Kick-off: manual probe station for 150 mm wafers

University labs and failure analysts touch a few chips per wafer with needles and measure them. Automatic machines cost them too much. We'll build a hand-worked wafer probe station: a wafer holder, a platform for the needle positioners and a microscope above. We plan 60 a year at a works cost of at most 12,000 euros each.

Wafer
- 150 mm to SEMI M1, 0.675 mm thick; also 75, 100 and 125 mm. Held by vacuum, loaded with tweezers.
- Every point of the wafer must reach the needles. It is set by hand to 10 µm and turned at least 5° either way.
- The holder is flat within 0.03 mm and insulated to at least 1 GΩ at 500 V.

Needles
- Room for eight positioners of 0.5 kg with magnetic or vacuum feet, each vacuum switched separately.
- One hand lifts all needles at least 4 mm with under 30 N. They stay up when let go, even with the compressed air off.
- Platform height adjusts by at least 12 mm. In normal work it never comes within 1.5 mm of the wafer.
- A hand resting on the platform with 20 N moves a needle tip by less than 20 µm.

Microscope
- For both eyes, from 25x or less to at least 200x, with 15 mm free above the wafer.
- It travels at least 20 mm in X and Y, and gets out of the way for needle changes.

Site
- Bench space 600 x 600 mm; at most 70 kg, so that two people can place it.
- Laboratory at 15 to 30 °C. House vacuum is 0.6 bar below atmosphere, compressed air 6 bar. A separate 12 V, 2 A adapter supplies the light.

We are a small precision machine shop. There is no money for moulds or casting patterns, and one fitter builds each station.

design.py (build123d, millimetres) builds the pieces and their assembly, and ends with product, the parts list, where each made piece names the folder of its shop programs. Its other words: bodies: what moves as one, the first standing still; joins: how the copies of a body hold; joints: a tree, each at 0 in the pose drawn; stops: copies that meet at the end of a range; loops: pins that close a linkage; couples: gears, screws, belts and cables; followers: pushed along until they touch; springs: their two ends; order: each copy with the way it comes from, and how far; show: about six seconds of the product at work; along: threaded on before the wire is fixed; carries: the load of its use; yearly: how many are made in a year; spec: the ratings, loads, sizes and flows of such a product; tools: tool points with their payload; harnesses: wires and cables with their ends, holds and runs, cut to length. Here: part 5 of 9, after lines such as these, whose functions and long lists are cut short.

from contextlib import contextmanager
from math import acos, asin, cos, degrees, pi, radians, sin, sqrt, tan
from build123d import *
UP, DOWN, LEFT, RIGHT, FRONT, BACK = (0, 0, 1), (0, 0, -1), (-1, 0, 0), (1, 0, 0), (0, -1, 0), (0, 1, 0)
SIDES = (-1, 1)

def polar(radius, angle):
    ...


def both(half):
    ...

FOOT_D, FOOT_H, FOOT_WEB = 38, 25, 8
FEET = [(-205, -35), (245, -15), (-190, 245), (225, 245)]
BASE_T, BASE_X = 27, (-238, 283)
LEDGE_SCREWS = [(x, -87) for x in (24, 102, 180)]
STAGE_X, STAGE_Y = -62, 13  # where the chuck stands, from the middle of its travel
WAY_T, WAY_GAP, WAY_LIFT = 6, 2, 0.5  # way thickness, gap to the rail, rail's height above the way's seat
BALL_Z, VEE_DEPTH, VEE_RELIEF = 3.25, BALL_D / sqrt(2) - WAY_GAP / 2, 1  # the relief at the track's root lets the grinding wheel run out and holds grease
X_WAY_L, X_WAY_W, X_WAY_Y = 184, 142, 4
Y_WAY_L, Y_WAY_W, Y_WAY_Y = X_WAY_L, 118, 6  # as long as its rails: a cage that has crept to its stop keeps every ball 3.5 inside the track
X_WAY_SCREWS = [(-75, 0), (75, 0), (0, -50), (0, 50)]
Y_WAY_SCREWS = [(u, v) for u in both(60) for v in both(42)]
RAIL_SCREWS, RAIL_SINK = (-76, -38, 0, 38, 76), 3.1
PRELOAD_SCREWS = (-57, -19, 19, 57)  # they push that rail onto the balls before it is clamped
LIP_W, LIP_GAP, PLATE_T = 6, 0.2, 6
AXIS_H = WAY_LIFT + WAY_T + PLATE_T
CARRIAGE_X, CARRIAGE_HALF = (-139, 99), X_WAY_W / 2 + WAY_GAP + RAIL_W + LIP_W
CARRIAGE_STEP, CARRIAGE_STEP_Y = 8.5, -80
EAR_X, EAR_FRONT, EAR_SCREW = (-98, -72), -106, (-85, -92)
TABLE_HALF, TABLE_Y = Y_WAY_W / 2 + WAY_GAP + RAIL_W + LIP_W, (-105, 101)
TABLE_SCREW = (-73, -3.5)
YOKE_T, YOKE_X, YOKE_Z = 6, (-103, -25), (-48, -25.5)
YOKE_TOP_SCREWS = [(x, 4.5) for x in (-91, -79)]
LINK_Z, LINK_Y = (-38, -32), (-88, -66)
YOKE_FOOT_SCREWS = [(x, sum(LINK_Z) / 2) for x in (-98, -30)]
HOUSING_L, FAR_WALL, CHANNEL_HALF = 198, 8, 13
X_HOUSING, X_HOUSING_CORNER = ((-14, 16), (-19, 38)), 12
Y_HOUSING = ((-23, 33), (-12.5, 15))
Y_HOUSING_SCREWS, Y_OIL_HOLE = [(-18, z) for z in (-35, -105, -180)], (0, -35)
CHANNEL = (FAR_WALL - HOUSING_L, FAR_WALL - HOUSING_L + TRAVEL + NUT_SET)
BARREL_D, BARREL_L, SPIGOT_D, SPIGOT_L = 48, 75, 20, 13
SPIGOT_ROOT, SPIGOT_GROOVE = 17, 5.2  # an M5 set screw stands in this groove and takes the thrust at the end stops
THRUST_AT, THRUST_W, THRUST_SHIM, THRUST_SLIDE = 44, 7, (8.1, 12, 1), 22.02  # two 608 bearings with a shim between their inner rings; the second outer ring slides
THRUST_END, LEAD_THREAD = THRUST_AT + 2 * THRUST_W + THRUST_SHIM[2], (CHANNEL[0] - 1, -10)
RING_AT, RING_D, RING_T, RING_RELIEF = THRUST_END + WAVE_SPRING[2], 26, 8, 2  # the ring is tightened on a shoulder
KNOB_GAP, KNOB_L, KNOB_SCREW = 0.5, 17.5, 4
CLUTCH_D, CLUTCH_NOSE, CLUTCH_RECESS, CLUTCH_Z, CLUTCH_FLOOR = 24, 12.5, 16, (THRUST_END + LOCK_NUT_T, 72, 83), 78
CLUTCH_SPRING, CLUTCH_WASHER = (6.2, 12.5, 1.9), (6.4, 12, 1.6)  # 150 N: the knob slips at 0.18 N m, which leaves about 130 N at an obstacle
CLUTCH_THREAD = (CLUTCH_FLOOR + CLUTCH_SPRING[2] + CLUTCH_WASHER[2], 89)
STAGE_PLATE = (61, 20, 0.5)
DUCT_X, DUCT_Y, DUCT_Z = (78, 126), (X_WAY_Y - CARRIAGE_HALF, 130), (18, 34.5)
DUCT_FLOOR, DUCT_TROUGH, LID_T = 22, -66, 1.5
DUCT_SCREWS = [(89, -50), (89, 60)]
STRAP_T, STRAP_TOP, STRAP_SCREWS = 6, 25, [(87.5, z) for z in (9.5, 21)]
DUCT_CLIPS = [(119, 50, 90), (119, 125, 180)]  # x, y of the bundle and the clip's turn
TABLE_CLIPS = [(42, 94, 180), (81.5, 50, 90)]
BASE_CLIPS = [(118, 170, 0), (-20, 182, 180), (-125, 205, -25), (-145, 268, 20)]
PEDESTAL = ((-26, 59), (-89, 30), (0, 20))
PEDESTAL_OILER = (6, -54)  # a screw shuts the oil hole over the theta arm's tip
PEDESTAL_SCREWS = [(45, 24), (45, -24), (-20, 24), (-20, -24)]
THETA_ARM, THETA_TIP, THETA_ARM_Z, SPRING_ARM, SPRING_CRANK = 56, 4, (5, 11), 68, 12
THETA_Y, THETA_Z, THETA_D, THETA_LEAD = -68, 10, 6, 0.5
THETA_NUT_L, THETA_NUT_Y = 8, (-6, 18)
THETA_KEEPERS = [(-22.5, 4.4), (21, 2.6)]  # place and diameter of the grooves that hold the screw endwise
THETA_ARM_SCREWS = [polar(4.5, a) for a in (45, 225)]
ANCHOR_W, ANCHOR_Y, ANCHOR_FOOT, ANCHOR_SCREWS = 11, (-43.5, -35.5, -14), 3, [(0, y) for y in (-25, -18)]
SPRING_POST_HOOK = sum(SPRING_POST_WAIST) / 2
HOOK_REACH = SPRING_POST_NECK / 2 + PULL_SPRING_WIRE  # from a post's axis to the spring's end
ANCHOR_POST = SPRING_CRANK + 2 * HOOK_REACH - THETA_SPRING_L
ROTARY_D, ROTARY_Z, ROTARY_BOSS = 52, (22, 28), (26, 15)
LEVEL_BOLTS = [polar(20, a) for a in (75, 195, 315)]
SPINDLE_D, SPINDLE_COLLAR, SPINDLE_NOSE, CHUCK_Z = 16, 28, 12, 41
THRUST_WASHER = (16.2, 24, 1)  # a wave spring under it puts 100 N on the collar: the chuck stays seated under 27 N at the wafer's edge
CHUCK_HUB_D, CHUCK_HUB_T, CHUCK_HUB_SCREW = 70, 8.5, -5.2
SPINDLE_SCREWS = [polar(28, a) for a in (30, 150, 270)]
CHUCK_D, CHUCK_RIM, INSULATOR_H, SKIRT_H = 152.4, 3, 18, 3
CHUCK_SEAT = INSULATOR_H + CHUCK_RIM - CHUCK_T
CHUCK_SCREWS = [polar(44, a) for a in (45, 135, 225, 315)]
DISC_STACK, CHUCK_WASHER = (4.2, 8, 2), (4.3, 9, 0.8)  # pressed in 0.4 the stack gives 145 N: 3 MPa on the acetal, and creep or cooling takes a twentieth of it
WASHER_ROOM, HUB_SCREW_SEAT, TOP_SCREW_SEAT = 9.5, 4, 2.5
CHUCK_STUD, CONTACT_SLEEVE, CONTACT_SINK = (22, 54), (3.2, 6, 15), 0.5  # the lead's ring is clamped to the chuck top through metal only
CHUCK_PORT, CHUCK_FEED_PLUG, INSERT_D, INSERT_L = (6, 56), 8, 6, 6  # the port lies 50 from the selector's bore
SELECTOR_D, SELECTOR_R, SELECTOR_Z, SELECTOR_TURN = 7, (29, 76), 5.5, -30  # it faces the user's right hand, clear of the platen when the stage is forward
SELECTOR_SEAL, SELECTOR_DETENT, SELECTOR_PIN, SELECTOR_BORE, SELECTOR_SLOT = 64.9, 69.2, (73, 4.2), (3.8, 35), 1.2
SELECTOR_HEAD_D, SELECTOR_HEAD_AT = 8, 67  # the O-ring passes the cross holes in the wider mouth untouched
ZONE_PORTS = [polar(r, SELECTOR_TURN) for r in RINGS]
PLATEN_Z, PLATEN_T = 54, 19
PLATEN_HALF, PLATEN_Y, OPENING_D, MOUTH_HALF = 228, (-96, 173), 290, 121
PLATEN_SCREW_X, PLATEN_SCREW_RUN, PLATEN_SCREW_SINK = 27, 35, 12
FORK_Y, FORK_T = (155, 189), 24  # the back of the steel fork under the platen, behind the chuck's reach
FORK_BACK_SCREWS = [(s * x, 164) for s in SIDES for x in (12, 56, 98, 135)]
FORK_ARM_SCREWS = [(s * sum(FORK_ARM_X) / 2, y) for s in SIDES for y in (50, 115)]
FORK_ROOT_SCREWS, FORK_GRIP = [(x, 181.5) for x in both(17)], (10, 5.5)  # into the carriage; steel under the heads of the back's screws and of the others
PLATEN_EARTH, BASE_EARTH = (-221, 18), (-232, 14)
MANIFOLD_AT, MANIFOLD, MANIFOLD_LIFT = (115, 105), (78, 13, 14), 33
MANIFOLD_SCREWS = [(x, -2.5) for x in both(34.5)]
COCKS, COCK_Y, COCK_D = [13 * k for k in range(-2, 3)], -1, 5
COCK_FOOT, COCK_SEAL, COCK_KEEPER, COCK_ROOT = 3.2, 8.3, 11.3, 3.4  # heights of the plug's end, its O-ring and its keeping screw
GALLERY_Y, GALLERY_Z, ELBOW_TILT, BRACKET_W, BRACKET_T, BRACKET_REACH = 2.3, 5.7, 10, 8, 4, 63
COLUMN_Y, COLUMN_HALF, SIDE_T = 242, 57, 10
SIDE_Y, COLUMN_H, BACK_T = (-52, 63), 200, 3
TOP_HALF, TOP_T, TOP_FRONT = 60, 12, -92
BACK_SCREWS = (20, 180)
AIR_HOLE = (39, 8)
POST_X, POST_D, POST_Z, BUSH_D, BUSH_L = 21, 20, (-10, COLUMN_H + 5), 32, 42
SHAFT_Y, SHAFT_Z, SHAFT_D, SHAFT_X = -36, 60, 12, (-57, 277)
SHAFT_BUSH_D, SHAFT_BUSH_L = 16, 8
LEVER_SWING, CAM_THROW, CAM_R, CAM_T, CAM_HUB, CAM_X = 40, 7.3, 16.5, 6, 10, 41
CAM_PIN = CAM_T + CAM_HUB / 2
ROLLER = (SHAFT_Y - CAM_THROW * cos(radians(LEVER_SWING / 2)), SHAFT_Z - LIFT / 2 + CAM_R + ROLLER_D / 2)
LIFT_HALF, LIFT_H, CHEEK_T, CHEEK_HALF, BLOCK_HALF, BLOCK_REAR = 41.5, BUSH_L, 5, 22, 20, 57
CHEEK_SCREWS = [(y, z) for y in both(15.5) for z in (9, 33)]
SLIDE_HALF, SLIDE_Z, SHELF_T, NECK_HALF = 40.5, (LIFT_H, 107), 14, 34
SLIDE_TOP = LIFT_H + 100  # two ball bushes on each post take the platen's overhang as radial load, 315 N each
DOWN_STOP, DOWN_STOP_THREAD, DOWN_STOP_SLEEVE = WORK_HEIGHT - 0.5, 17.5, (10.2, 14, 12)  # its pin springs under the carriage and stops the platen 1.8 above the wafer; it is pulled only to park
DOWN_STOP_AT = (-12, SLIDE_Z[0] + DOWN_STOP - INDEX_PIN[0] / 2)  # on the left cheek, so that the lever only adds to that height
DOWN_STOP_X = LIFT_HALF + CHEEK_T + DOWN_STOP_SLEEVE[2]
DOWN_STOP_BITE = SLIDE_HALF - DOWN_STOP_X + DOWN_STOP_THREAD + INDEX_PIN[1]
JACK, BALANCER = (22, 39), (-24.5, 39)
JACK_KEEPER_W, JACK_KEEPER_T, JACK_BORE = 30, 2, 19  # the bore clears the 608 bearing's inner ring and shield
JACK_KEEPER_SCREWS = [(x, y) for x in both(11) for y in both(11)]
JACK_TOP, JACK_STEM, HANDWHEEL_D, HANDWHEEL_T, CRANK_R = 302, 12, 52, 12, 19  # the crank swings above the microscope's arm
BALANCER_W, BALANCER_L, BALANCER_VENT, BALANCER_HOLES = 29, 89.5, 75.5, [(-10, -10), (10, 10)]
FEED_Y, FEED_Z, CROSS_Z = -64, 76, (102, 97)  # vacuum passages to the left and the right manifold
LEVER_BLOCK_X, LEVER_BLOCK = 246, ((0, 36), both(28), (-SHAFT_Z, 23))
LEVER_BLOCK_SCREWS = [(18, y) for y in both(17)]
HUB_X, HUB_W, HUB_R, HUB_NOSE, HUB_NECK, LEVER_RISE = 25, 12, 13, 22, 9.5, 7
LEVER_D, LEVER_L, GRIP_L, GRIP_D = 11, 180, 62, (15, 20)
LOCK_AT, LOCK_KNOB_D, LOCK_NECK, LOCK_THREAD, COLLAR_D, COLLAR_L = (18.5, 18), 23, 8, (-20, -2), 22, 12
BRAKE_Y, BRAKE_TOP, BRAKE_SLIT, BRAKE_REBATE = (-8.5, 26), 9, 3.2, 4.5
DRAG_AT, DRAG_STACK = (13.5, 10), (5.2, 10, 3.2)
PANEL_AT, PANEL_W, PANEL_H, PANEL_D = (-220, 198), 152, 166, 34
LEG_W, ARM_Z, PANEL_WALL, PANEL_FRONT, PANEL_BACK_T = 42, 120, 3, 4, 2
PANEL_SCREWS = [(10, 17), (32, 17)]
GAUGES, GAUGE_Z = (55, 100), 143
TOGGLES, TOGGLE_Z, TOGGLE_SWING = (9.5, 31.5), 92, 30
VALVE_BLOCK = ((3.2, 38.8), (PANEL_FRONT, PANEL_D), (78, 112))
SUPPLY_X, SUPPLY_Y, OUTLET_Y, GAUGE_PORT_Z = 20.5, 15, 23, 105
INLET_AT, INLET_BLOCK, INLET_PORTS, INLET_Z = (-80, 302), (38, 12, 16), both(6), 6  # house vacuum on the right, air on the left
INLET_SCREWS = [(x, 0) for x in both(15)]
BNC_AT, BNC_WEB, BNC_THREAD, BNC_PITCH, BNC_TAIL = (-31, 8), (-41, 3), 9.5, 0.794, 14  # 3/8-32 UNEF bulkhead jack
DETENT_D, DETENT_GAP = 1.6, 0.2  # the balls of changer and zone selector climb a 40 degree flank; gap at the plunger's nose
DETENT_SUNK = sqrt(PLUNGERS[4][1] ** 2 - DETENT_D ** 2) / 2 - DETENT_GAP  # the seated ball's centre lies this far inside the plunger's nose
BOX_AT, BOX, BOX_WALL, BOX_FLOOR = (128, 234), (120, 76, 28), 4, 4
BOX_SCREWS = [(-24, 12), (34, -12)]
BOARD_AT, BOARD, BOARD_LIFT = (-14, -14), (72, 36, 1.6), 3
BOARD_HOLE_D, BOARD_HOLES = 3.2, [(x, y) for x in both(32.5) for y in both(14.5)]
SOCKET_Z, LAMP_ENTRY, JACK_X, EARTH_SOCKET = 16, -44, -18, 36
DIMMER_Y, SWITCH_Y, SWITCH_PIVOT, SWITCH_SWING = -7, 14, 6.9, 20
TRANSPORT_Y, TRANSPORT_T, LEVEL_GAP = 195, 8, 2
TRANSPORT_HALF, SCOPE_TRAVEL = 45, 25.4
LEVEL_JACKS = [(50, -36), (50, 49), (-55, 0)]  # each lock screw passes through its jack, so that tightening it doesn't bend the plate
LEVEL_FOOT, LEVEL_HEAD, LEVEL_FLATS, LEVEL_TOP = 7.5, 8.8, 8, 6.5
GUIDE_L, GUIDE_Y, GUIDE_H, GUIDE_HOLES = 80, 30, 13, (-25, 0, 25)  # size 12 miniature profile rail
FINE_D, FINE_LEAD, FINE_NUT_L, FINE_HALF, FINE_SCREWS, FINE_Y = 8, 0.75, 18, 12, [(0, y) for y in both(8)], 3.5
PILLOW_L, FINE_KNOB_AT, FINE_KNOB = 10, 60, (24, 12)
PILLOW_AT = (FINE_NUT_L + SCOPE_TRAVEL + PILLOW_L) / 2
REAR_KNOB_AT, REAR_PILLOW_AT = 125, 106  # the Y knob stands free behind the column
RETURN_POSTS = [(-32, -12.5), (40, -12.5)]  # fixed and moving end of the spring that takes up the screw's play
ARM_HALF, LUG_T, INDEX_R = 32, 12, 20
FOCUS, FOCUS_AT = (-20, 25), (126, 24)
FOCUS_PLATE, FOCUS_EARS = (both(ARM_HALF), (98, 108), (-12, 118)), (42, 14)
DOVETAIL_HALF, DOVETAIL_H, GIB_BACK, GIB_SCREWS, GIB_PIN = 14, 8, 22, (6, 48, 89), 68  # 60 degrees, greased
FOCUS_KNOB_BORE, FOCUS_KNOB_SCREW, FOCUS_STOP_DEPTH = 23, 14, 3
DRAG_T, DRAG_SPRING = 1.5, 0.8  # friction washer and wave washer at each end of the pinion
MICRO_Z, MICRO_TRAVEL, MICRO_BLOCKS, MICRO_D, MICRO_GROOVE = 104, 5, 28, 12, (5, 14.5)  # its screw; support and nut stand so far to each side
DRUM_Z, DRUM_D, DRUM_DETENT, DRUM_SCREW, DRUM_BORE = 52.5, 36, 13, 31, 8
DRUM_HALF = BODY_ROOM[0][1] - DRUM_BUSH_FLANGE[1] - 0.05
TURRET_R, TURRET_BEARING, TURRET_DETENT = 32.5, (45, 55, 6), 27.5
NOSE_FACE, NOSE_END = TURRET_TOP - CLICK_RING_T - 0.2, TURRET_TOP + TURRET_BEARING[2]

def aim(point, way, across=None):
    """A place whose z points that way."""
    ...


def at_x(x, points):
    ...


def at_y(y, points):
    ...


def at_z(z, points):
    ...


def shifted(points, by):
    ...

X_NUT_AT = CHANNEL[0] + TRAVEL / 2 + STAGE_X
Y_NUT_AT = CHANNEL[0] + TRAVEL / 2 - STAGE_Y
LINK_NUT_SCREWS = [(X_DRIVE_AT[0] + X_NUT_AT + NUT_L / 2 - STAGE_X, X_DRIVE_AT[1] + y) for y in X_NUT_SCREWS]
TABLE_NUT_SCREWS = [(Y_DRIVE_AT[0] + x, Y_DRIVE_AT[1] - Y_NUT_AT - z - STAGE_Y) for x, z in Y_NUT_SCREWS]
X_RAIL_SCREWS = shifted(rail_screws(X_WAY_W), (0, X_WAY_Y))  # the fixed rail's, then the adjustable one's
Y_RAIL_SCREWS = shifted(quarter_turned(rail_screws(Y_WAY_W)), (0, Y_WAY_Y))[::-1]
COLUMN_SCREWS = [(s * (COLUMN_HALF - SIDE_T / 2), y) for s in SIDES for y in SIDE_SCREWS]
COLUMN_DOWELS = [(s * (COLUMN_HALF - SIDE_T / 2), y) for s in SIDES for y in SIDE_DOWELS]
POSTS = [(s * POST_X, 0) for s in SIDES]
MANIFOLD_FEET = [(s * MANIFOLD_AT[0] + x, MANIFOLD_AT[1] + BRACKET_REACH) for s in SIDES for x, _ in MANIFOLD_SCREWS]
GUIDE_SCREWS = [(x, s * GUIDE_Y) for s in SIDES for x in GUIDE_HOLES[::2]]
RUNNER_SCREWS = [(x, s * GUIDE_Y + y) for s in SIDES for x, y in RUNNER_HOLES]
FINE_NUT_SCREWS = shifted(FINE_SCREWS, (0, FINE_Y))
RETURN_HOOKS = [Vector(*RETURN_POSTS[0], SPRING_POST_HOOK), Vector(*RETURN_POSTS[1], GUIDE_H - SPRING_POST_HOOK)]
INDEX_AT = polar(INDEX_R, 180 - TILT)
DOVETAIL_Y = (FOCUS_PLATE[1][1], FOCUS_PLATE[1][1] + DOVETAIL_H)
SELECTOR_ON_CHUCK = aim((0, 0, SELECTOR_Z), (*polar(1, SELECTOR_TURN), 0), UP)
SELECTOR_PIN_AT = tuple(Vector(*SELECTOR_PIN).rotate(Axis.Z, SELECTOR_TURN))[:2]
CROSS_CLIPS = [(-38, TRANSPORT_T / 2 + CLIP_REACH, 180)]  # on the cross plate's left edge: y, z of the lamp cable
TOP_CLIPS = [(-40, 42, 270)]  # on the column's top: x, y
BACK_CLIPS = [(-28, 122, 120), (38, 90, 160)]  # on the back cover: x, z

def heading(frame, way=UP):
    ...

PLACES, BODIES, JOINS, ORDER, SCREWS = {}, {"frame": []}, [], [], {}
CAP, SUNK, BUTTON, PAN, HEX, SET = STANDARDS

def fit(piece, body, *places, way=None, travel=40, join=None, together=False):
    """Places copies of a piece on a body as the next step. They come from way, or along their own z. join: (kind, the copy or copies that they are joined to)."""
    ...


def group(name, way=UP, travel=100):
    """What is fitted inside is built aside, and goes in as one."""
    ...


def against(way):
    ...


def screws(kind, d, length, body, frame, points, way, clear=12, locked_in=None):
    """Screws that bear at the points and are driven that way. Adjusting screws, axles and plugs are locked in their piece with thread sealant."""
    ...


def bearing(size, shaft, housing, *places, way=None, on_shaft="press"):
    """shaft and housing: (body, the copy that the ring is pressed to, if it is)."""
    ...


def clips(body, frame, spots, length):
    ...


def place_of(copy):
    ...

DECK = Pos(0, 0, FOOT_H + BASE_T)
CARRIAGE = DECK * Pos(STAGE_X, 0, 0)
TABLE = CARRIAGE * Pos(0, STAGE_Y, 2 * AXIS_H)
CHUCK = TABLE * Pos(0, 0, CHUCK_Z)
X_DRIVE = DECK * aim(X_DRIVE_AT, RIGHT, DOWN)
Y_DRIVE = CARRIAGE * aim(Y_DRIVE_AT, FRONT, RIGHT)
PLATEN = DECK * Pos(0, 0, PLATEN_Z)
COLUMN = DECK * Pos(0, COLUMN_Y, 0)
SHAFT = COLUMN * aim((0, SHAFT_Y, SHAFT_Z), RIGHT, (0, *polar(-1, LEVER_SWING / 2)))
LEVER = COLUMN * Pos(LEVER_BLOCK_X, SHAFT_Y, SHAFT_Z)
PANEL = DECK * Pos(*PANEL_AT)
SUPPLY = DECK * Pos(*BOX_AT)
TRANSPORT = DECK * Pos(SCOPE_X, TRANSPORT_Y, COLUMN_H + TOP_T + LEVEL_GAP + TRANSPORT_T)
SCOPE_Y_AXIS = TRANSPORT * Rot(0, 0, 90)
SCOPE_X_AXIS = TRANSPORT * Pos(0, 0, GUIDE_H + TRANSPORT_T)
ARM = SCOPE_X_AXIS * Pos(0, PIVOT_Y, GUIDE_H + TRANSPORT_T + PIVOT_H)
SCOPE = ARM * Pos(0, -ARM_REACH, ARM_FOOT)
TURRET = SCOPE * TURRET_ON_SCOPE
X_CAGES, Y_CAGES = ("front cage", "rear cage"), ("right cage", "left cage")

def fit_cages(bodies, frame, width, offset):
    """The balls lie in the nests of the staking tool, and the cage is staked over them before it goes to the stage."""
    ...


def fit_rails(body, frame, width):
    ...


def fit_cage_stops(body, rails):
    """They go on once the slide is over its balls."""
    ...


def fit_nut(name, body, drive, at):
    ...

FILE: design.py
def fit_screw_drive(name, body, screw_body, drive, housing):
    out = heading(drive)
    with group(name, out, HOUSING_L + 10):
        screw = fit("Lead screw", screw_body, drive)
        barrel = fit("Drive barrel", body, drive, travel=110)
        bearing("608", (screw_body, screw), (body, barrel), drive * Pos(0, 0, THRUST_AT))
        fit("Bearing shim", screw_body, drive * Pos(0, 0, THRUST_AT + THRUST_W), travel=50)
        bearing("608", (screw_body, screw), (body, None), drive * Pos(0, 0, THRUST_END - THRUST_W))
        fit("Lock nut M8x1", screw_body, drive * Pos(0, 0, THRUST_END))
        fit("Bearing wave spring", body, drive * Pos(0, 0, THRUST_END))
        fit("Bearing ring", body, drive * Pos(0, 0, RING_AT))
        for piece, z in (("Clutch hub", 0), ("Clutch spring stack", CLUTCH_FLOOR), ("Washer M6", CLUTCH_FLOOR + CLUTCH_SPRING[2]), ("Stiff nut M6", CLUTCH_THREAD[0])):
            fit(piece, screw_body, drive * Pos(0, 0, z))
        fit("Drive knob", screw_body, drive * Pos(0, 0, BARREL_L + KNOB_GAP))
        screws(SET, 4, 10, screw_body, drive, [(CLUTCH_D / 2 + 9.5, 0, BARREL_L + KNOB_GAP + KNOB_SCREW)], LEFT)
    bearing("686", (screw_body, screw), (body, housing), drive * Pos(0, 0, CHANNEL[0] - 6), way=against(out))


def sprung_screws(seat, points, side, locked_in):
    """Screws that clamp the chuck's insulator from above (side 1) or below through a washer and disc springs; they are locked 0.6 of a turn past snug."""
    out, washer, stack = (0, 0, side), CHUCK_WASHER[2], DISC_STACK[2]
    fit("Washer M4", "chuck", *[CHUCK * aim(p, out) for p in at_z(seat, points)])
    fit("Disc spring stack", "chuck", *[CHUCK * aim(p, out) for p in at_z(seat + side * washer, points)])
    screws(BUTTON, 4, 16, "chuck", CHUCK, at_z(seat + side * (washer + stack), points), against(out), locked_in=locked_in)


# Base and X axis
fit("Base", "frame", DECK)
fit("Rubber foot", "frame", *[DECK * Pos(x, y, -BASE_T) for x, y in FEET], way=DOWN)
screws(CAP, 6, 20, "frame", DECK, at_z(-BASE_T - FOOT_WEB, FEET), UP)
fit("X way plate", "frame", DECK * Pos(0, X_WAY_Y))
screws(SUNK, 4, 12, "frame", DECK * Pos(0, X_WAY_Y), at_z(WAY_T, X_WAY_SCREWS), DOWN)
fit_cages(X_CAGES, DECK * Pos(0, X_WAY_Y), X_WAY_W, STAGE_X)
with group("X carriage", LEFT, 160):
    fit("X carriage", "x carriage", CARRIAGE)
    X_RAILS = fit_rails("x carriage", CARRIAGE * Pos(0, X_WAY_Y), X_WAY_W)
    screws(CAP, 3, 8, "x carriage", CARRIAGE, at_z(AXIS_H - RAIL_SINK, X_RAIL_SCREWS), DOWN)
    screws(BUTTON, 3, 6, "x carriage", CARRIAGE, at_z(CARRIAGE_STEP, [EAR_SCREW]), DOWN)
fit_cage_stops("x carriage", X_RAILS)
screws(SET, 3, 6, "x carriage", CARRIAGE, [(x, X_WAY_Y + CARRIAGE_HALF, BALL_Z) for x in PRELOAD_SCREWS], FRONT, locked_in="X carriage-1")
fit("X housing", "frame", X_DRIVE, way=FRONT, travel=60)
screws(CAP, 5, 16, "frame", DECK, at_z(5.5 - BASE_T, LEDGE_SCREWS), UP)
fit("Stage plate", "frame", X_DRIVE * aim((1.5, X_HOUSING[1][0], 2 + STAGE_PLATE[0] / 2 - HOUSING_L), FRONT, UP), join=("glue", "X housing-1"))
with group("X link", DOWN, 70):
    fit_nut("X nut", "x carriage", X_DRIVE, X_NUT_AT)
    fit("X link", "x carriage", CARRIAGE * Pos(0, 0, LINK_Z[0]), way=DOWN)
    screws(SUNK, 4, 12, "x carriage", CARRIAGE, at_z(LINK_Z[0], LINK_NUT_SCREWS), UP)
    fit("X yoke", "x carriage", CARRIAGE * Pos(0, EAR_FRONT), way=FRONT)
    screws(BUTTON, 3, 12, "x carriage", CARRIAGE, at_y(EAR_FRONT - YOKE_T, YOKE_FOOT_SCREWS), BACK)
screws(SUNK, 3, 12, "x carriage", CARRIAGE, at_y(EAR_FRONT - YOKE_T, YOKE_TOP_SCREWS), BACK)
fit_screw_drive("X screw", "frame", "x screw", X_DRIVE, "X housing-1")
screws(SET, 5, 10, "frame", X_DRIVE, [(0, -SPIGOT_ROOT / 2 - 10, -SPIGOT_L / 2)], BACK)

# Y axis
Y_WAY = CARRIAGE * Pos(0, Y_WAY_Y, AXIS_H) * Rot(0, 0, 90)
fit("Y way plate", "x carriage", Y_WAY)
screws(SUNK, 4, 12, "x carriage", Y_WAY, at_z(WAY_T, Y_WAY_SCREWS), DOWN)
fit_cages(Y_CAGES, Y_WAY, Y_WAY_W, STAGE_Y)
with group("Y table", BACK, 200):
    fit("Y table", "y table", TABLE)
    Y_RAILS = fit_rails("y table", Y_WAY * Pos(STAGE_Y, 0), Y_WAY_W)
    screws(CAP, 3, 8, "y table", TABLE, at_z(-RAIL_SINK, Y_RAIL_SCREWS), DOWN)
    screws(PAN, 2.5, 6, "y table", TABLE, at_y(TABLE_Y[0], [TABLE_SCREW]), BACK)
fit_cage_stops("y table", Y_RAILS)
screws(SET, 3, 6, "y table", TABLE, [(TABLE_HALF, Y_WAY_Y + y, BALL_Z - AXIS_H) for y in PRELOAD_SCREWS], LEFT, locked_in="Y table-1")
with group("Y nut"):
    fit_nut("Y nut", "y table", Y_DRIVE, Y_NUT_AT)
screws(BUTTON, 3, 10, "y table", TABLE, at_z(PLATE_T, TABLE_NUT_SCREWS), DOWN)
fit("Y housing", "x carriage", Y_DRIVE, way=UP)
screws(CAP, 4, 25, "x carriage", Y_DRIVE, at_y(Y_HOUSING[1][1] - 8, Y_HOUSING_SCREWS), FRONT)
fit_screw_drive("Y screw", "x carriage", "y screw", Y_DRIVE, "Y housing-1")
screws(SET, 5, 12, "x carriage", Y_DRIVE, [(-SPIGOT_ROOT / 2 - 12, 0, -SPIGOT_L / 2)], RIGHT)
fit("Hose duct", "x carriage", CARRIAGE)
screws(CAP, 4, 10, "x carriage", CARRIAGE, at_z(DUCT_FLOOR - 5, DUCT_SCREWS), DOWN)
fit("Duct strap", "x carriage", CARRIAGE * Pos(0, DUCT_Y[0]), way=FRONT)
screws(BUTTON, 3, 12, "x carriage", CARRIAGE, at_y(DUCT_Y[0] - STRAP_T, STRAP_SCREWS), BACK)
DUCT_HOLDS = clips("x carriage", CARRIAGE * Pos(0, 0, DUCT_FLOOR), DUCT_CLIPS, 6)
TABLE_HOLDS = clips("y table", TABLE, TABLE_CLIPS, 6)
BASE_HOLDS = clips("frame", DECK, BASE_CLIPS, 6)

# Chuck on its rotary mount
with group("chuck mount"):
    fit("Pedestal", "y table", TABLE)
    screws(PAN, 2.5, 4, "y table", TABLE, at_z(PEDESTAL[2][1], [PEDESTAL_OILER]), DOWN)
    fit("Disc spring stack", "y table", *[TABLE * Pos(x, y, PEDESTAL[2][1]) for x, y in LEVEL_BOLTS])
    fit("Rotary base", "y table", TABLE * Pos(0, 0, ROTARY_Z[1]))
    screws(HEX, 4, 16, "y table", TABLE, at_z(ROTARY_Z[1], LEVEL_BOLTS), DOWN)
    fit("Spindle bush", "y table", TABLE * Pos(0, 0, ROTARY_Z[1]), join=("press", "Rotary base-1"))
    fit("Chuck spindle", "chuck", CHUCK)
    fit("Thrust washer", "chuck", TABLE * Pos(0, 0, ROTARY_BOSS[1] - THRUST_WASHER[2]), way=DOWN)
    fit("Spindle wave spring", "chuck", TABLE * Pos(0, 0, THETA_ARM_Z[1]), way=DOWN)
    fit("Theta arm", "chuck", TABLE * Pos(0, 0, THETA_ARM_Z[0]), way=DOWN)
    screws(SUNK, 3, 12, "chuck", TABLE, at_z(THETA_ARM_Z[0], THETA_ARM_SCREWS), UP)
    fit("Spring post", "chuck", TABLE * Pos(SPRING_ARM, SPRING_CRANK, THETA_ARM_Z[1]), join=("press", "Theta arm-1"))
    fit("Theta nut", "theta nut", TABLE * Pos(-THETA_TIP - THETA_NUT_L, THETA_Y, THETA_Z), way=DOWN)
    fit("Theta screw", "theta screw", TABLE * aim((0, THETA_Y, THETA_Z), RIGHT), way=LEFT, travel=60)
    for x, root in THETA_KEEPERS:
        screws(SET, 3, 10, "y table", TABLE, [(x, THETA_Y - root / 2 - 10.3, THETA_Z)], BACK, locked_in="Pedestal-1")
screws(CAP, 4, 20, "y table", TABLE, at_z(PEDESTAL[2][1] - 5.5, PEDESTAL_SCREWS), DOWN)
with group("spring anchor"):
    fit("Spring anchor", "y table", TABLE * Pos(SPRING_ARM, 0))
    fit("Spring post", "y table", TABLE * Pos(SPRING_ARM, ANCHOR_POST, THETA_ARM_Z[1]), join=("press", "Spring anchor-1"))
screws(BUTTON, 3, 8, "y table", TABLE * Pos(SPRING_ARM, 0), at_z(ANCHOR_FOOT, ANCHOR_SCREWS), DOWN)
THETA_SPRING = TABLE * aim((SPRING_ARM, ANCHOR_POST - HOOK_REACH, THETA_ARM_Z[1] + SPRING_POST_HOOK), BACK, RIGHT)
fit("Theta spring", "y table", THETA_SPRING, way=UP)
SELECTOR = CHUCK * SELECTOR_ON_CHUCK
SELECTOR_PLUNGER = SELECTOR * aim((-(SELECTOR_HEAD_D - 0.1) / 2 - DETENT_GAP, 0, SELECTOR_DETENT), RIGHT)
CONTACT_Z = CHUCK_SEAT + CONTACT_SINK - CONTACT_SLEEVE[2]
with group("chuck"):
    fit("Chuck insulator", "chuck", CHUCK)
    fit("Port insert", "chuck", CHUCK * aim((*CHUCK_PORT, -SKIRT_H), DOWN), join=("press", "Chuck insulator-1"))  # it is knurled, and pressed in hot while the insulator is bare
    with group("zone selector", heading(SELECTOR), 60):
        fit("Zone selector", "zone selector", SELECTOR)
        fit("O-ring 5x1", "zone selector", SELECTOR * Pos(0, 0, SELECTOR_SEAL))
    fit("Dowel pin 2x12", "chuck", CHUCK * Pos(*SELECTOR_PIN_AT), way=DOWN, join=("press", "Chuck insulator-1"))
    fit("Detent plunger", "chuck", SELECTOR_PLUNGER, way=DOWN, travel=12)
    SELECTOR_BALL = fit("Detent ball", "selector ball", SELECTOR_PLUNGER * Pos(0, 0, -DETENT_SUNK), together=True)
    screws(SET, CHUCK_FEED_PLUG, 8, "chuck", CHUCK, [(CHUCK_PORT[0], CHUCK_D / 2 - 1, SELECTOR_Z)], FRONT)  # sealed with PTFE tape
    CHUCK_BARB = fit("Hose barb", "chuck", place_of("Port insert-1"))
    fit("Chuck hub", "chuck", CHUCK, way=DOWN)
    sprung_screws(HUB_SCREW_SEAT, SPINDLE_SCREWS, 1, "Chuck hub-1")
    fit("O-ring 4x1", "chuck", *[CHUCK * Pos(x, y, CHUCK_SEAT + 0.4) for x, y in ZONE_PORTS])
    fit("Chuck top", "chuck", CHUCK * Pos(0, 0, CHUCK_SEAT))
    sprung_screws(TOP_SCREW_SEAT, CHUCK_SCREWS, -1, "Chuck top-1")
    fit("Contact sleeve", "chuck", CHUCK * Pos(*CHUCK_STUD, CONTACT_Z), way=DOWN)
    CHUCK_TERMINAL = screws(BUTTON, 3, 20, "chuck", CHUCK, at_z(CONTACT_Z, [CHUCK_STUD]), UP)
screws(SET, 4, 10, "chuck", CHUCK, [(SPINDLE_NOSE / 2 + 9.5, 0, CHUCK_HUB_SCREW)], LEFT, clear=CHUCK_D / 2)

# Column, cam shaft and lever
fit("Dowel pin 5x16", "frame", *[COLUMN * Pos(x, y, -9) for x, y in COLUMN_DOWELS], join=("press", "Base-1"))
with group("column"):
    fit("Lift shaft", "lift shaft", SHAFT)
    for s in SIDES:
        cam, out = SHAFT * aim((0, 0, s * CAM_X), (0, 0, -s), RIGHT), (s, 0, 0)
        fit("Lift cam", "lift shaft", cam, way=out, travel=260)
        fit("Dowel pin 3x18", "lift shaft", cam * aim((0, -9, CAM_PIN), BACK), join=("press", "Lift shaft-1"))
        side = fit("Column side", "frame", COLUMN * Pos(s * (COLUMN_HALF - SIDE_T / 2), 0), way=out, travel=240)
        fit("Shaft bush", "frame", SHAFT * aim((0, 0, s * (COLUMN_HALF - SHAFT_BUSH_L)), (0, 0, s)), travel=240, join=("press", side))
screws(CAP, 6, 30, "frame", COLUMN, at_z(7 - BASE_T, COLUMN_SCREWS), UP)
fit("Shaft collar", "lift shaft", LEVER * aim((-COLLAR_L - 1, 0, 0), RIGHT, BACK), travel=60)
screws(SET, 4, 5, "lift shaft", LEVER, [(-COLLAR_L / 2 - 1, COLLAR_D / 2, 0)], FRONT)
with group("lever block", RIGHT, 60):
    fit("Lever block", "frame", LEVER)
    fit("Shaft bush", "frame", LEVER * aim((SHAFT_BUSH_L, 0, 0), LEFT), join=("press", "Lever block-1"))
    fit("Lever hub", "lift shaft", LEVER * Pos(HUB_X, 0), way=BACK, travel=60)
    with group("lever brake", BACK, 60):
        fit("Lever brake", "frame", LEVER)
        fit("Drag spring stack", "frame", LEVER * Pos(*DRAG_AT, BRAKE_TOP))
        screws(CAP, 5, 20, "frame", LEVER, at_z(BRAKE_TOP + DRAG_STACK[2], [DRAG_AT]), DOWN, locked_in="Lever brake-1")
screws(CAP, 6, 30, "frame", LEVER, at_z(7 - BASE_T - SHAFT_Z, LEVER_BLOCK_SCREWS), UP)
fit("Dowel pin 3x24", "lift shaft", SHAFT * aim((12, 0, LEVER_BLOCK_X + HUB_X), LEFT), join=("press", "Lift shaft-1"))
fit("Lever", "lift shaft", LEVER * aim((HUB_X, -HUB_NOSE, LEVER_RISE), FRONT), join=("glue", "Lever hub-1"))
fit("Lever grip", "lift shaft", LEVER * aim((HUB_X, -HUB_NOSE - LEVER_L, LEVER_RISE), FRONT))
fit("Lock screw", "lock screw", LEVER * Pos(*LOCK_AT, BRAKE_TOP))

# Posts, counterbalance and platen carriage
fit("Guide post", "frame", *[COLUMN * Pos(x, y, POST_Z[0]) for x, y in POSTS])
screws(CAP, 6, 20, "frame", COLUMN, at_z(7 - BASE_T, POSTS), UP)
with group("balancer", UP, COLUMN_H + 10):
    fit("Balancer case", "frame", COLUMN * Pos(*BALANCER))
    fit("Balancer rod", "platen", COLUMN * Pos(*BALANCER), together=True)
    fit("Breather", "frame", COLUMN * Pos(*BALANCER) * aim((-BALANCER_W / 2, 0, BALANCER_VENT), LEFT))
screws(CAP, 4, 30, "frame", COLUMN, at_z(7 - BASE_T, shifted(BALANCER_HOLES, BALANCER)), UP)
BALANCER_BARB = fit("Hose barb", "frame", COLUMN * aim((BALANCER[0] - BALANCER_W / 2, *AIR_HOLE), LEFT))
with group("platen lift", UP, COLUMN_H + 20):
    fit("Lift yoke", "lift yoke", COLUMN)
    fit("Ball bush", "lift yoke", *[COLUMN * Pos(x, y) for x, y in POSTS], travel=50, join=("press", "Lift yoke-1"))
    bearing("608", ("height screw", "Height screw-1"), ("lift yoke", "Lift yoke-1"), COLUMN * Pos(*JACK, LIFT_H - 7))
    fit("Jack keeper", "lift yoke", COLUMN * Pos(*JACK, LIFT_H))
    screws(BUTTON, 3, 8, "lift yoke", COLUMN * Pos(*JACK, LIFT_H), at_z(JACK_KEEPER_T, JACK_KEEPER_SCREWS), DOWN)
    for s, name in zip(SIDES, ("Left cheek", "Right cheek")):
        cheek, out = COLUMN * Pos(s * LIFT_HALF, 0), (s, 0, 0)
        with group(name, out):
            fit(name, "lift yoke", cheek)
            fit("Shim ring", "lift yoke", cheek * aim((0, *ROLLER), against(out)))
            bearing("625", ("lift yoke", None), ("rollers", None), cheek * aim((-s * 0.5, *ROLLER), against(out)))
            screws(CAP, 5, 10, "lift yoke", cheek, at_x(-s * 5.5, [ROLLER]), out, locked_in=f"{name}-1")
        screws(SUNK, 4, 12, "lift yoke", cheek, at_x(s * CHEEK_T, CHEEK_SCREWS), against(out))
    with group("platen carriage"):
        fit("Platen carriage", "platen", COLUMN)
        for z, way in ((SLIDE_Z[0], DOWN), (SLIDE_TOP - BUSH_L, UP)):
            fit("Ball bush", "platen", *[COLUMN * Pos(x, y, z) for x, y in POSTS], way=way, travel=50, join=("press", "Platen carriage-1"))
        fit("Height nut", "platen", COLUMN * Pos(*JACK, SLIDE_Z[1] - SHELF_T), way=DOWN, join=("press", "Platen carriage-1"))
        screws(SET, 6, 6, "platen", COLUMN, [(0, FEED_Y, PLATEN_Z + 0.5)], UP, locked_in="Platen carriage-1")
    fit("Height screw", "height screw", COLUMN * Pos(*JACK, LIFT_H), travel=100)
    fit("Lock nut M8x1", "height screw", COLUMN * aim((*JACK, LIFT_H - 7), DOWN))
screws(CAP, 4, 16, "platen", COLUMN, at_z(SLIDE_Z[1] - 5.5, [BALANCER]), DOWN)
DOWN_STOP_SEAT = COLUMN * aim((-DOWN_STOP_X, *DOWN_STOP_AT), LEFT)
with group("down stop", LEFT, 30):  # with the platen parked, its pin rests on the carriage's side
    fit("Down stop plunger", "lift yoke", DOWN_STOP_SEAT)
    fit("Down stop pin", "down stop pin", DOWN_STOP_SEAT * Pos(0, 0, DOWN_STOP_BITE), together=True)
    fit("Plunger sleeve", "lift yoke", DOWN_STOP_SEAT * Pos(0, 0, -DOWN_STOP_SLEEVE[2]), way=RIGHT)
CROSS_BARBS = [fit("Hose barb", "platen", COLUMN * aim((s * NECK_HALF, FEED_Y, z), (s, 0, 0))) for s, z in zip(SIDES, CROSS_Z)]
FEED_BARB = fit("Hose barb", "platen", COLUMN * aim((-NECK_HALF, FEED_Y, FEED_Z), LEFT))
fit("Column top", "frame", COLUMN * Pos(0, 0, COLUMN_H), travel=110)
screws(CAP, 6, 16, "frame", COLUMN, at_z(COLUMN_H + TOP_T - 6.5, COLUMN_SCREWS), DOWN)
screws(SUNK, 6, 16, "frame", COLUMN, at_z(COLUMN_H + TOP_T, POSTS), DOWN)
fit("Stem bush", "frame", COLUMN * Pos(*JACK, COLUMN_H), travel=110, join=("press", "Column top-1"))
fit("Column back", "frame", COLUMN * Pos(0, SIDE_Y[1]), way=BACK)
screws(BUTTON, 3, 8, "frame", COLUMN, [(s * (COLUMN_HALF - SIDE_T / 2), SIDE_Y[1] + BACK_T, z) for s in SIDES for z in BACK_SCREWS], FRONT)
TOP_HOLD = clips("frame", COLUMN * Pos(0, 0, COLUMN_H + TOP_T), TOP_CLIPS, 8)
BACK_HOLDS = clips("frame", COLUMN * aim((0, SIDE_Y[1] + BACK_T, 0), BACK, LEFT), [(-x, z, -turn) for x, z, turn in BACK_CLIPS], 5)

# Platen and its vacuum manifolds
with group("platen"):
    fit("Platen", "platen", PLATEN)
    fit("Platen fork", "platen", PLATEN, way=DOWN)
    screws(CAP, 6, 20, "platen", PLATEN, at_z(-FORK_GRIP[0], FORK_BACK_SCREWS), UP)
    screws(CAP, 6, 16, "platen", PLATEN, at_z(-FORK_GRIP[1], FORK_ARM_SCREWS), UP)
ORDER[-1] = {"put": ["@platen"], "path": [[0, PLATEN_Y[1] - FORK_Y[1] - 0.2, 0], [0, 0, 70], [0, -120, 0]]}
screws(CAP, 6, 35, "platen", PLATEN, [(s * PLATEN_SCREW_X, PLATEN_Y[1] - 23, PLATEN_T / 2) for s in SIDES], BACK)
screws(CAP, 6, 16, "platen", PLATEN, at_z(-FORK_GRIP[1], FORK_ROOT_SCREWS), UP, clear=19)
PLATEN_TERMINAL = screws(BUTTON, 3, 6, "platen", PLATEN, at_z(0, [PLATEN_EARTH]), UP)
BASE_TERMINAL = screws(BUTTON, 3, 6, "frame", DECK, at_z(0, [BASE_EARTH]), DOWN)
fit("Manifold bracket", "platen", *[PLATEN * Pos(x, MANIFOLD_AT[1], PLATEN_T) for x, _ in MANIFOLD_FEET])
screws(CAP, 3, 10, "platen", PLATEN, at_z(PLATEN_T + BRACKET_T, MANIFOLD_FEET), DOWN)
MANIFOLD_ELBOWS = []
for s, name in zip(SIDES, ("Left manifold", "Right manifold")):
    bar = PLATEN * Pos(s * MANIFOLD_AT[0], MANIFOLD_AT[1], PLATEN_T + MANIFOLD_LIFT)
    with group(name):
        fit(name, "platen", bar)
        MANIFOLD_ELBOWS.append(fit("Hose elbow", "platen", bar * aim((s * MANIFOLD[0] / 2, GALLERY_Y, GALLERY_Z), (s, 0, 0), (0, *polar(1, ELBOW_TILT)))))
        screws(BUTTON, 4, 6, "platen", bar, [(-s * MANIFOLD[0] / 2, GALLERY_Y, GALLERY_Z)], (s, 0, 0), locked_in=f"{name}-1")
        fit("Hose stem", "platen", *[bar * Pos(x, COCK_Y) for x in COCKS], way=DOWN, join=("press", f"{name}-1"))
        for x in COCKS:
            cock, body = bar * Pos(x, COCK_Y), f"cock {len(PLACES.get('Vacuum cock', [])) + 1}"
            with group(body):
                fit("Vacuum cock", body, cock)
                fit("O-ring 3.3x1", body, cock * Pos(0, 0, COCK_SEAL), way=DOWN)
        screws(SET, 3, 6, "platen", bar, [(x, COCK_Y + COCK_ROOT / 2 + 6.1, COCK_KEEPER) for x in COCKS], FRONT, locked_in=f"{name}-1")
    screws(CAP, 3, 16, "platen", bar, at_z(MANIFOLD[2] - 3, MANIFOLD_SCREWS), DOWN)

# Gauge housing with the vacuum switches and the air regulator
PANEL_REAR = PANEL_D + PANEL_BACK_T
REGULATOR = PANEL * Pos(GAUGES[1], PANEL_REAR, GAUGE_Z)
TOGGLE_PIVOTS = [PANEL * Pos(x, -5.5, TOGGLE_Z) for x in TOGGLES]
with group("gauge housing"):
    fit("Gauge housing", "frame", PANEL)
    with group("valve block", BACK):
        fit("Valve block", "frame", PANEL * Pos(0, 0, TOGGLE_Z))
        screws(SET, 3, 3, "frame", PANEL, [(VALVE_BLOCK[0][1], SUPPLY_Y, TOGGLE_Z)], LEFT, locked_in="Valve block-1")
        screws(SET, 3, 3, "frame", PANEL, [(SUPPLY_X, SUPPLY_Y, VALVE_BLOCK[2][1])], DOWN, locked_in="Valve block-1")
        OUTLET_BARBS = fit("Hose barb", "frame", *[PANEL * aim((x, OUTLET_Y, VALVE_BLOCK[2][0]), DOWN) for x in TOGGLES])
        GAUGE_BARB = fit("Hose barb", "frame", PANEL * aim((SUPPLY_X, PANEL_D, GAUGE_PORT_Z), BACK))
        VALVE_INLET = fit("Hose elbow", "frame", PANEL * aim((SUPPLY_X, PANEL_D, TOGGLE_Z), BACK, DOWN))
    fit("Switch plate", "frame", PANEL * Pos(0, 0, TOGGLE_Z), way=FRONT)
    for x, pivot, body in zip(TOGGLES, TOGGLE_PIVOTS, ("chuck toggle", "manifold toggle")):
        fit("Toggle valve", "frame", PANEL * aim((x, -1, TOGGLE_Z), FRONT, RIGHT))
        fit("Toggle lever", body, pivot * Rot(90 + TOGGLE_SWING / 2, 0, 0), together=True)
screws(CAP, 6, 30, "frame", PANEL, at_z(7 - BASE_T, PANEL_SCREWS), UP)
INLET = DECK * Pos(*INLET_AT)
fit("Inlet block", "frame", INLET)
screws(CAP, 3, 16, "frame", INLET, at_z(INLET_BLOCK[2] - 5.5, INLET_SCREWS), DOWN)
fit("Hose barb", "frame", *[INLET * aim((x, INLET_BLOCK[1] / 2, INLET_Z), BACK) for x in INLET_PORTS])
AIR_SUPPLY, VACUUM_SUPPLY = fit("Hose barb", "frame", *[INLET * Pos(x, 0, INLET_BLOCK[2]) for x in INLET_PORTS])
BNC = INLET * aim((BNC_AT[0], INLET_BLOCK[1] / 2, BNC_AT[1]), BACK, RIGHT)
fit("Chuck jack", "frame", BNC)
fit("Jack nut", "frame", BNC * aim((0, 0, -BNC_WEB[1]), DOWN, RIGHT), travel=15)

# Lamp supply and earth terminal
DIMMER, SWITCH = [SUPPLY * aim((BOX[0] / 2 - BOX_WALL, y, SOCKET_Z), RIGHT, UP) for y in (DIMMER_Y, SWITCH_Y)]
BOARD_POSTS = shifted(BOARD_HOLES, BOARD_AT)
with group("supply box", BACK):
    fit("Supply box", "frame", SUPPLY)
    fit("Grommet", "frame", SUPPLY * aim((LAMP_ENTRY, BOX[1] / 2, SOCKET_Z), FRONT), way=BACK)
    for x, name in ((JACK_X, "Power socket"), (EARTH_SOCKET, "Earth socket")):
        fit(name, "frame", SUPPLY * aim((x, BOX[1] / 2, SOCKET_Z), BACK))
        fit("Lock nut M8x1", "frame", SUPPLY * aim((x, BOX[1] / 2 - BOX_WALL, SOCKET_Z), FRONT), travel=15)
    fit("Lamp switch", "frame", SWITCH, way=LEFT, travel=25)
    fit("Lamp switch lever", "lamp switch", SWITCH * Pos(0, 0, SWITCH_PIVOT) * Rot(0, -SWITCH_SWING / 2, 0), together=True)
    fit("Switch nut", "frame", SWITCH * Pos(0, 0, BOX_WALL))
    fit("Potentiometer", "frame", DIMMER, way=LEFT, travel=25)
    fit("Potentiometer shaft", "dimmer", DIMMER, together=True)
    fit("Panel nut", "frame", DIMMER * Pos(0, 0, BOX_WALL))
    fit("Small knob", "dimmer", DIMMER * Pos(0, 0, 9))
    screws(SET, 4, 8, "dimmer", DIMMER, [(10.5, 0, 9 + KNOB_SCREW)], LEFT)
    fit("Board spacer", "frame", *[SUPPLY * Pos(x, y, BOX_FLOOR) for x, y in BOARD_POSTS])
    fit("Dimmer board", "frame", SUPPLY * Pos(*BOARD_AT, BOX_FLOOR + BOARD_LIFT))
    screws(BUTTON, 3, 8, "frame", SUPPLY, at_z(BOX_FLOOR + BOARD_LIFT + BOARD[2], BOARD_POSTS), DOWN)
SCREEN_TERMINAL, BOX_TERMINAL = screws(CAP, 4, 10, "frame", SUPPLY, at_z(BOX_FLOOR, BOX_SCREWS), DOWN, clear=BOX[2])

def fit_transport_axis(name, frame, fixed, moving, plates, plate_place, screw, knob_at, supports):
    turning, along = name + " screw", frame * aim((0, FINE_Y, GUIDE_H / 2), RIGHT, UP)
    runners = []
    for s in SIDES:
        fit("Guide rail", fixed, frame * Pos(0, s * GUIDE_Y))
        runners.append(fit("Guide runner", moving, frame * Pos(0, s * GUIDE_Y), together=True))
    for s in SIDES:  # the runners are pushed off each pair of screws in turn
        screws(CAP, 3, 8, fixed, frame, [(x, y, 3.5) for x, y in GUIDE_SCREWS if s * x > 0], DOWN)
        ORDER[-1]["aside"] = {runner: heading(frame, (-5 * s, 0, 0)) for runner in runners}
    with group(turning):
        fit(screw, turning, along)
        fit("Transport nut", moving, frame * Pos(0, FINE_Y, GUIDE_H / 2), way=heading(frame, LEFT), travel=50)
        for x in supports:
            fit("Screw support", fixed, frame * Pos(x, FINE_Y), way=heading(frame, LEFT if x < 0 else RIGHT), travel=knob_at)
        fit("Small knob", turning, along * Pos(0, 0, knob_at))
        screws(SET, 4, 8, turning, along, [(10.5, 0, knob_at + KNOB_SCREW)], LEFT)
    screws(CAP, 3, 16, fixed, frame, [(x, FINE_Y + y, GUIDE_H - 4) for x in supports for _, y in FINE_SCREWS], DOWN)
    fit("Spring post", fixed, frame * Pos(*RETURN_POSTS[0]), join=("press", plates[0] + "-1"))
    with group(plates[1]):
        fit(plates[1], moving, plate_place * Pos(0, 0, GUIDE_H))
        fit("Spring post", moving, frame * aim((*RETURN_POSTS[1], GUIDE_H), DOWN), join=("press", plates[1] + "-1"))
    screws(CAP, 3, 8, moving, frame, at_z(GUIDE_H + TRANSPORT_T - 3.1, RUNNER_SCREWS), DOWN)
    screws(CAP, 3, 10, moving, frame, at_z(GUIDE_H + TRANSPORT_T - 3.1, FINE_NUT_SCREWS), DOWN)
    pull = (RETURN_HOOKS[1] - RETURN_HOOKS[0]).normalized()
    fit("Return spring", fixed, frame * aim(RETURN_HOOKS[0] - pull * HOOK_REACH, pull, BACK), way=heading(frame, RIGHT), travel=90)


# Microscope transport
fit("Washer M5", "frame", *[TRANSPORT * Pos(x, y, -LEVEL_GAP - TRANSPORT_T) for x, y in LEVEL_JACKS])
with group("levelling plate"):
    fit("Levelling plate", "frame", TRANSPORT)
    fit("Levelling jack", "frame", *[TRANSPORT * Pos(x, y) for x, y in LEVEL_JACKS])
    fit("Levelling nut", "frame", *[TRANSPORT * Pos(x, y) * Rot(0, 0, 30) for x, y in LEVEL_JACKS])
screws(CAP, 5, 25, "frame", TRANSPORT, at_z(LEVEL_TOP, LEVEL_JACKS), DOWN)
fit_transport_axis("scope y", SCOPE_Y_AXIS, "frame", "cross slide", ("Levelling plate", "Cross plate"), TRANSPORT, "Long transport screw", REAR_KNOB_AT, (*both(PILLOW_AT), REAR_PILLOW_AT))
fit_transport_axis("scope x", SCOPE_X_AXIS, "cross slide", "tilt base", ("Cross plate", "Tilt base"), SCOPE_X_AXIS, "Transport screw", FINE_KNOB_AT, both(PILLOW_AT))
CROSS_HOLD = clips("cross slide", place_of("Cross plate-1") * aim((-TRANSPORT_HALF, 0, 0), LEFT, FRONT), [(-y, z, -turn) for y, z, turn in CROSS_CLIPS], 8)
HANDWHEEL = COLUMN * Pos(*JACK, JACK_TOP - HANDWHEEL_T)
CRANK = HANDWHEEL * Pos(-CRANK_R, 0, HANDWHEEL_T)
fit("Handwheel", "height screw", HANDWHEEL)
screws(SET, 4, 10, "height screw", HANDWHEEL, [(13.5, 0, HANDWHEEL_T / 2)], LEFT)
fit("Crank handle", "crank handle", CRANK)
fit("Handle spindle", "height screw", CRANK, travel=50)

# Tilting arm with the focus drive
PINION = SCOPE * aim((0, *FOCUS_AT), RIGHT, BACK)
FOCUS_SLIDE = SCOPE * Pos(0, FOCUS_PLATE[1][0])
with group("arm"):
    fit("Scope arm", "arm", ARM)
    fit("Focus pinion", "focus pinion", PINION, travel=100)
    for side in [PINION * aim((0, 0, s * ARM_HALF), (0, 0, s), RIGHT) for s in SIDES]:
        fit("Bronze bush", "arm", side * Pos(0, 0, -12), join=("press", "Scope arm-1"))
        fit("Friction washer", "arm", side, join=("glue", "Scope arm-1"))
        fit("Wave washer", "focus pinion", side * Pos(0, 0, DRAG_T))
        fit("Focus knob", "focus pinion", side * Pos(0, 0, DRAG_T + DRAG_SPRING))
        screws(SET, 4, 8, "focus pinion", side, [(11.5, 0, DRAG_T + DRAG_SPRING + FOCUS_KNOB_SCREW)], LEFT)
    gib = SCOPE * Pos(GIB_BACK, sum(DOVETAIL_Y) / 2)
    fit("Focus gib", "arm", gib, way=FRONT)
    fit("Dowel pin 3x12", "arm", gib * aim((-2, 0, GIB_PIN), RIGHT), join=("press", "Scope arm-1"))
    screws(SET, 3, 14, "arm", gib, [(14, 0, z) for z in GIB_SCREWS], LEFT, clear=2)
    fit("Nut M3", "arm", *[gib * aim((ARM_HALF - GIB_BACK, 0, z), RIGHT, UP) for z in GIB_SCREWS], travel=12)
fit("Dowel pin 8x90", "tilt base", ARM * aim((45, 0, 0), LEFT), travel=100, join=("press", "Tilt base-1"))
INDEX = ARM * aim((ARM_HALF + LUG_T, *INDEX_AT), RIGHT)
fit("Index plunger", "tilt base", INDEX, travel=20)
fit("Index pin", "index pin", INDEX, together=True)

# Microscope body, turret and magnification changer
DRUM = SCOPE * aim((0, 0, DRUM_Z), RIGHT, DOWN)
DRUM_PLUNGER = SCOPE * aim((DRUM_HALF + DETENT_GAP, DRUM_DETENT, DRUM_Z), LEFT)
TURRET_PLUNGER = TURRET * Pos(0, -TURRET_DETENT, NOSE_FACE + 0.1)
MICRO = FOCUS_SLIDE * aim((0, 0, MICRO_Z), FRONT, RIGHT)
MICRO_SCREW = MICRO * aim((0, 0, GUIDE_H / 2), RIGHT, UP)
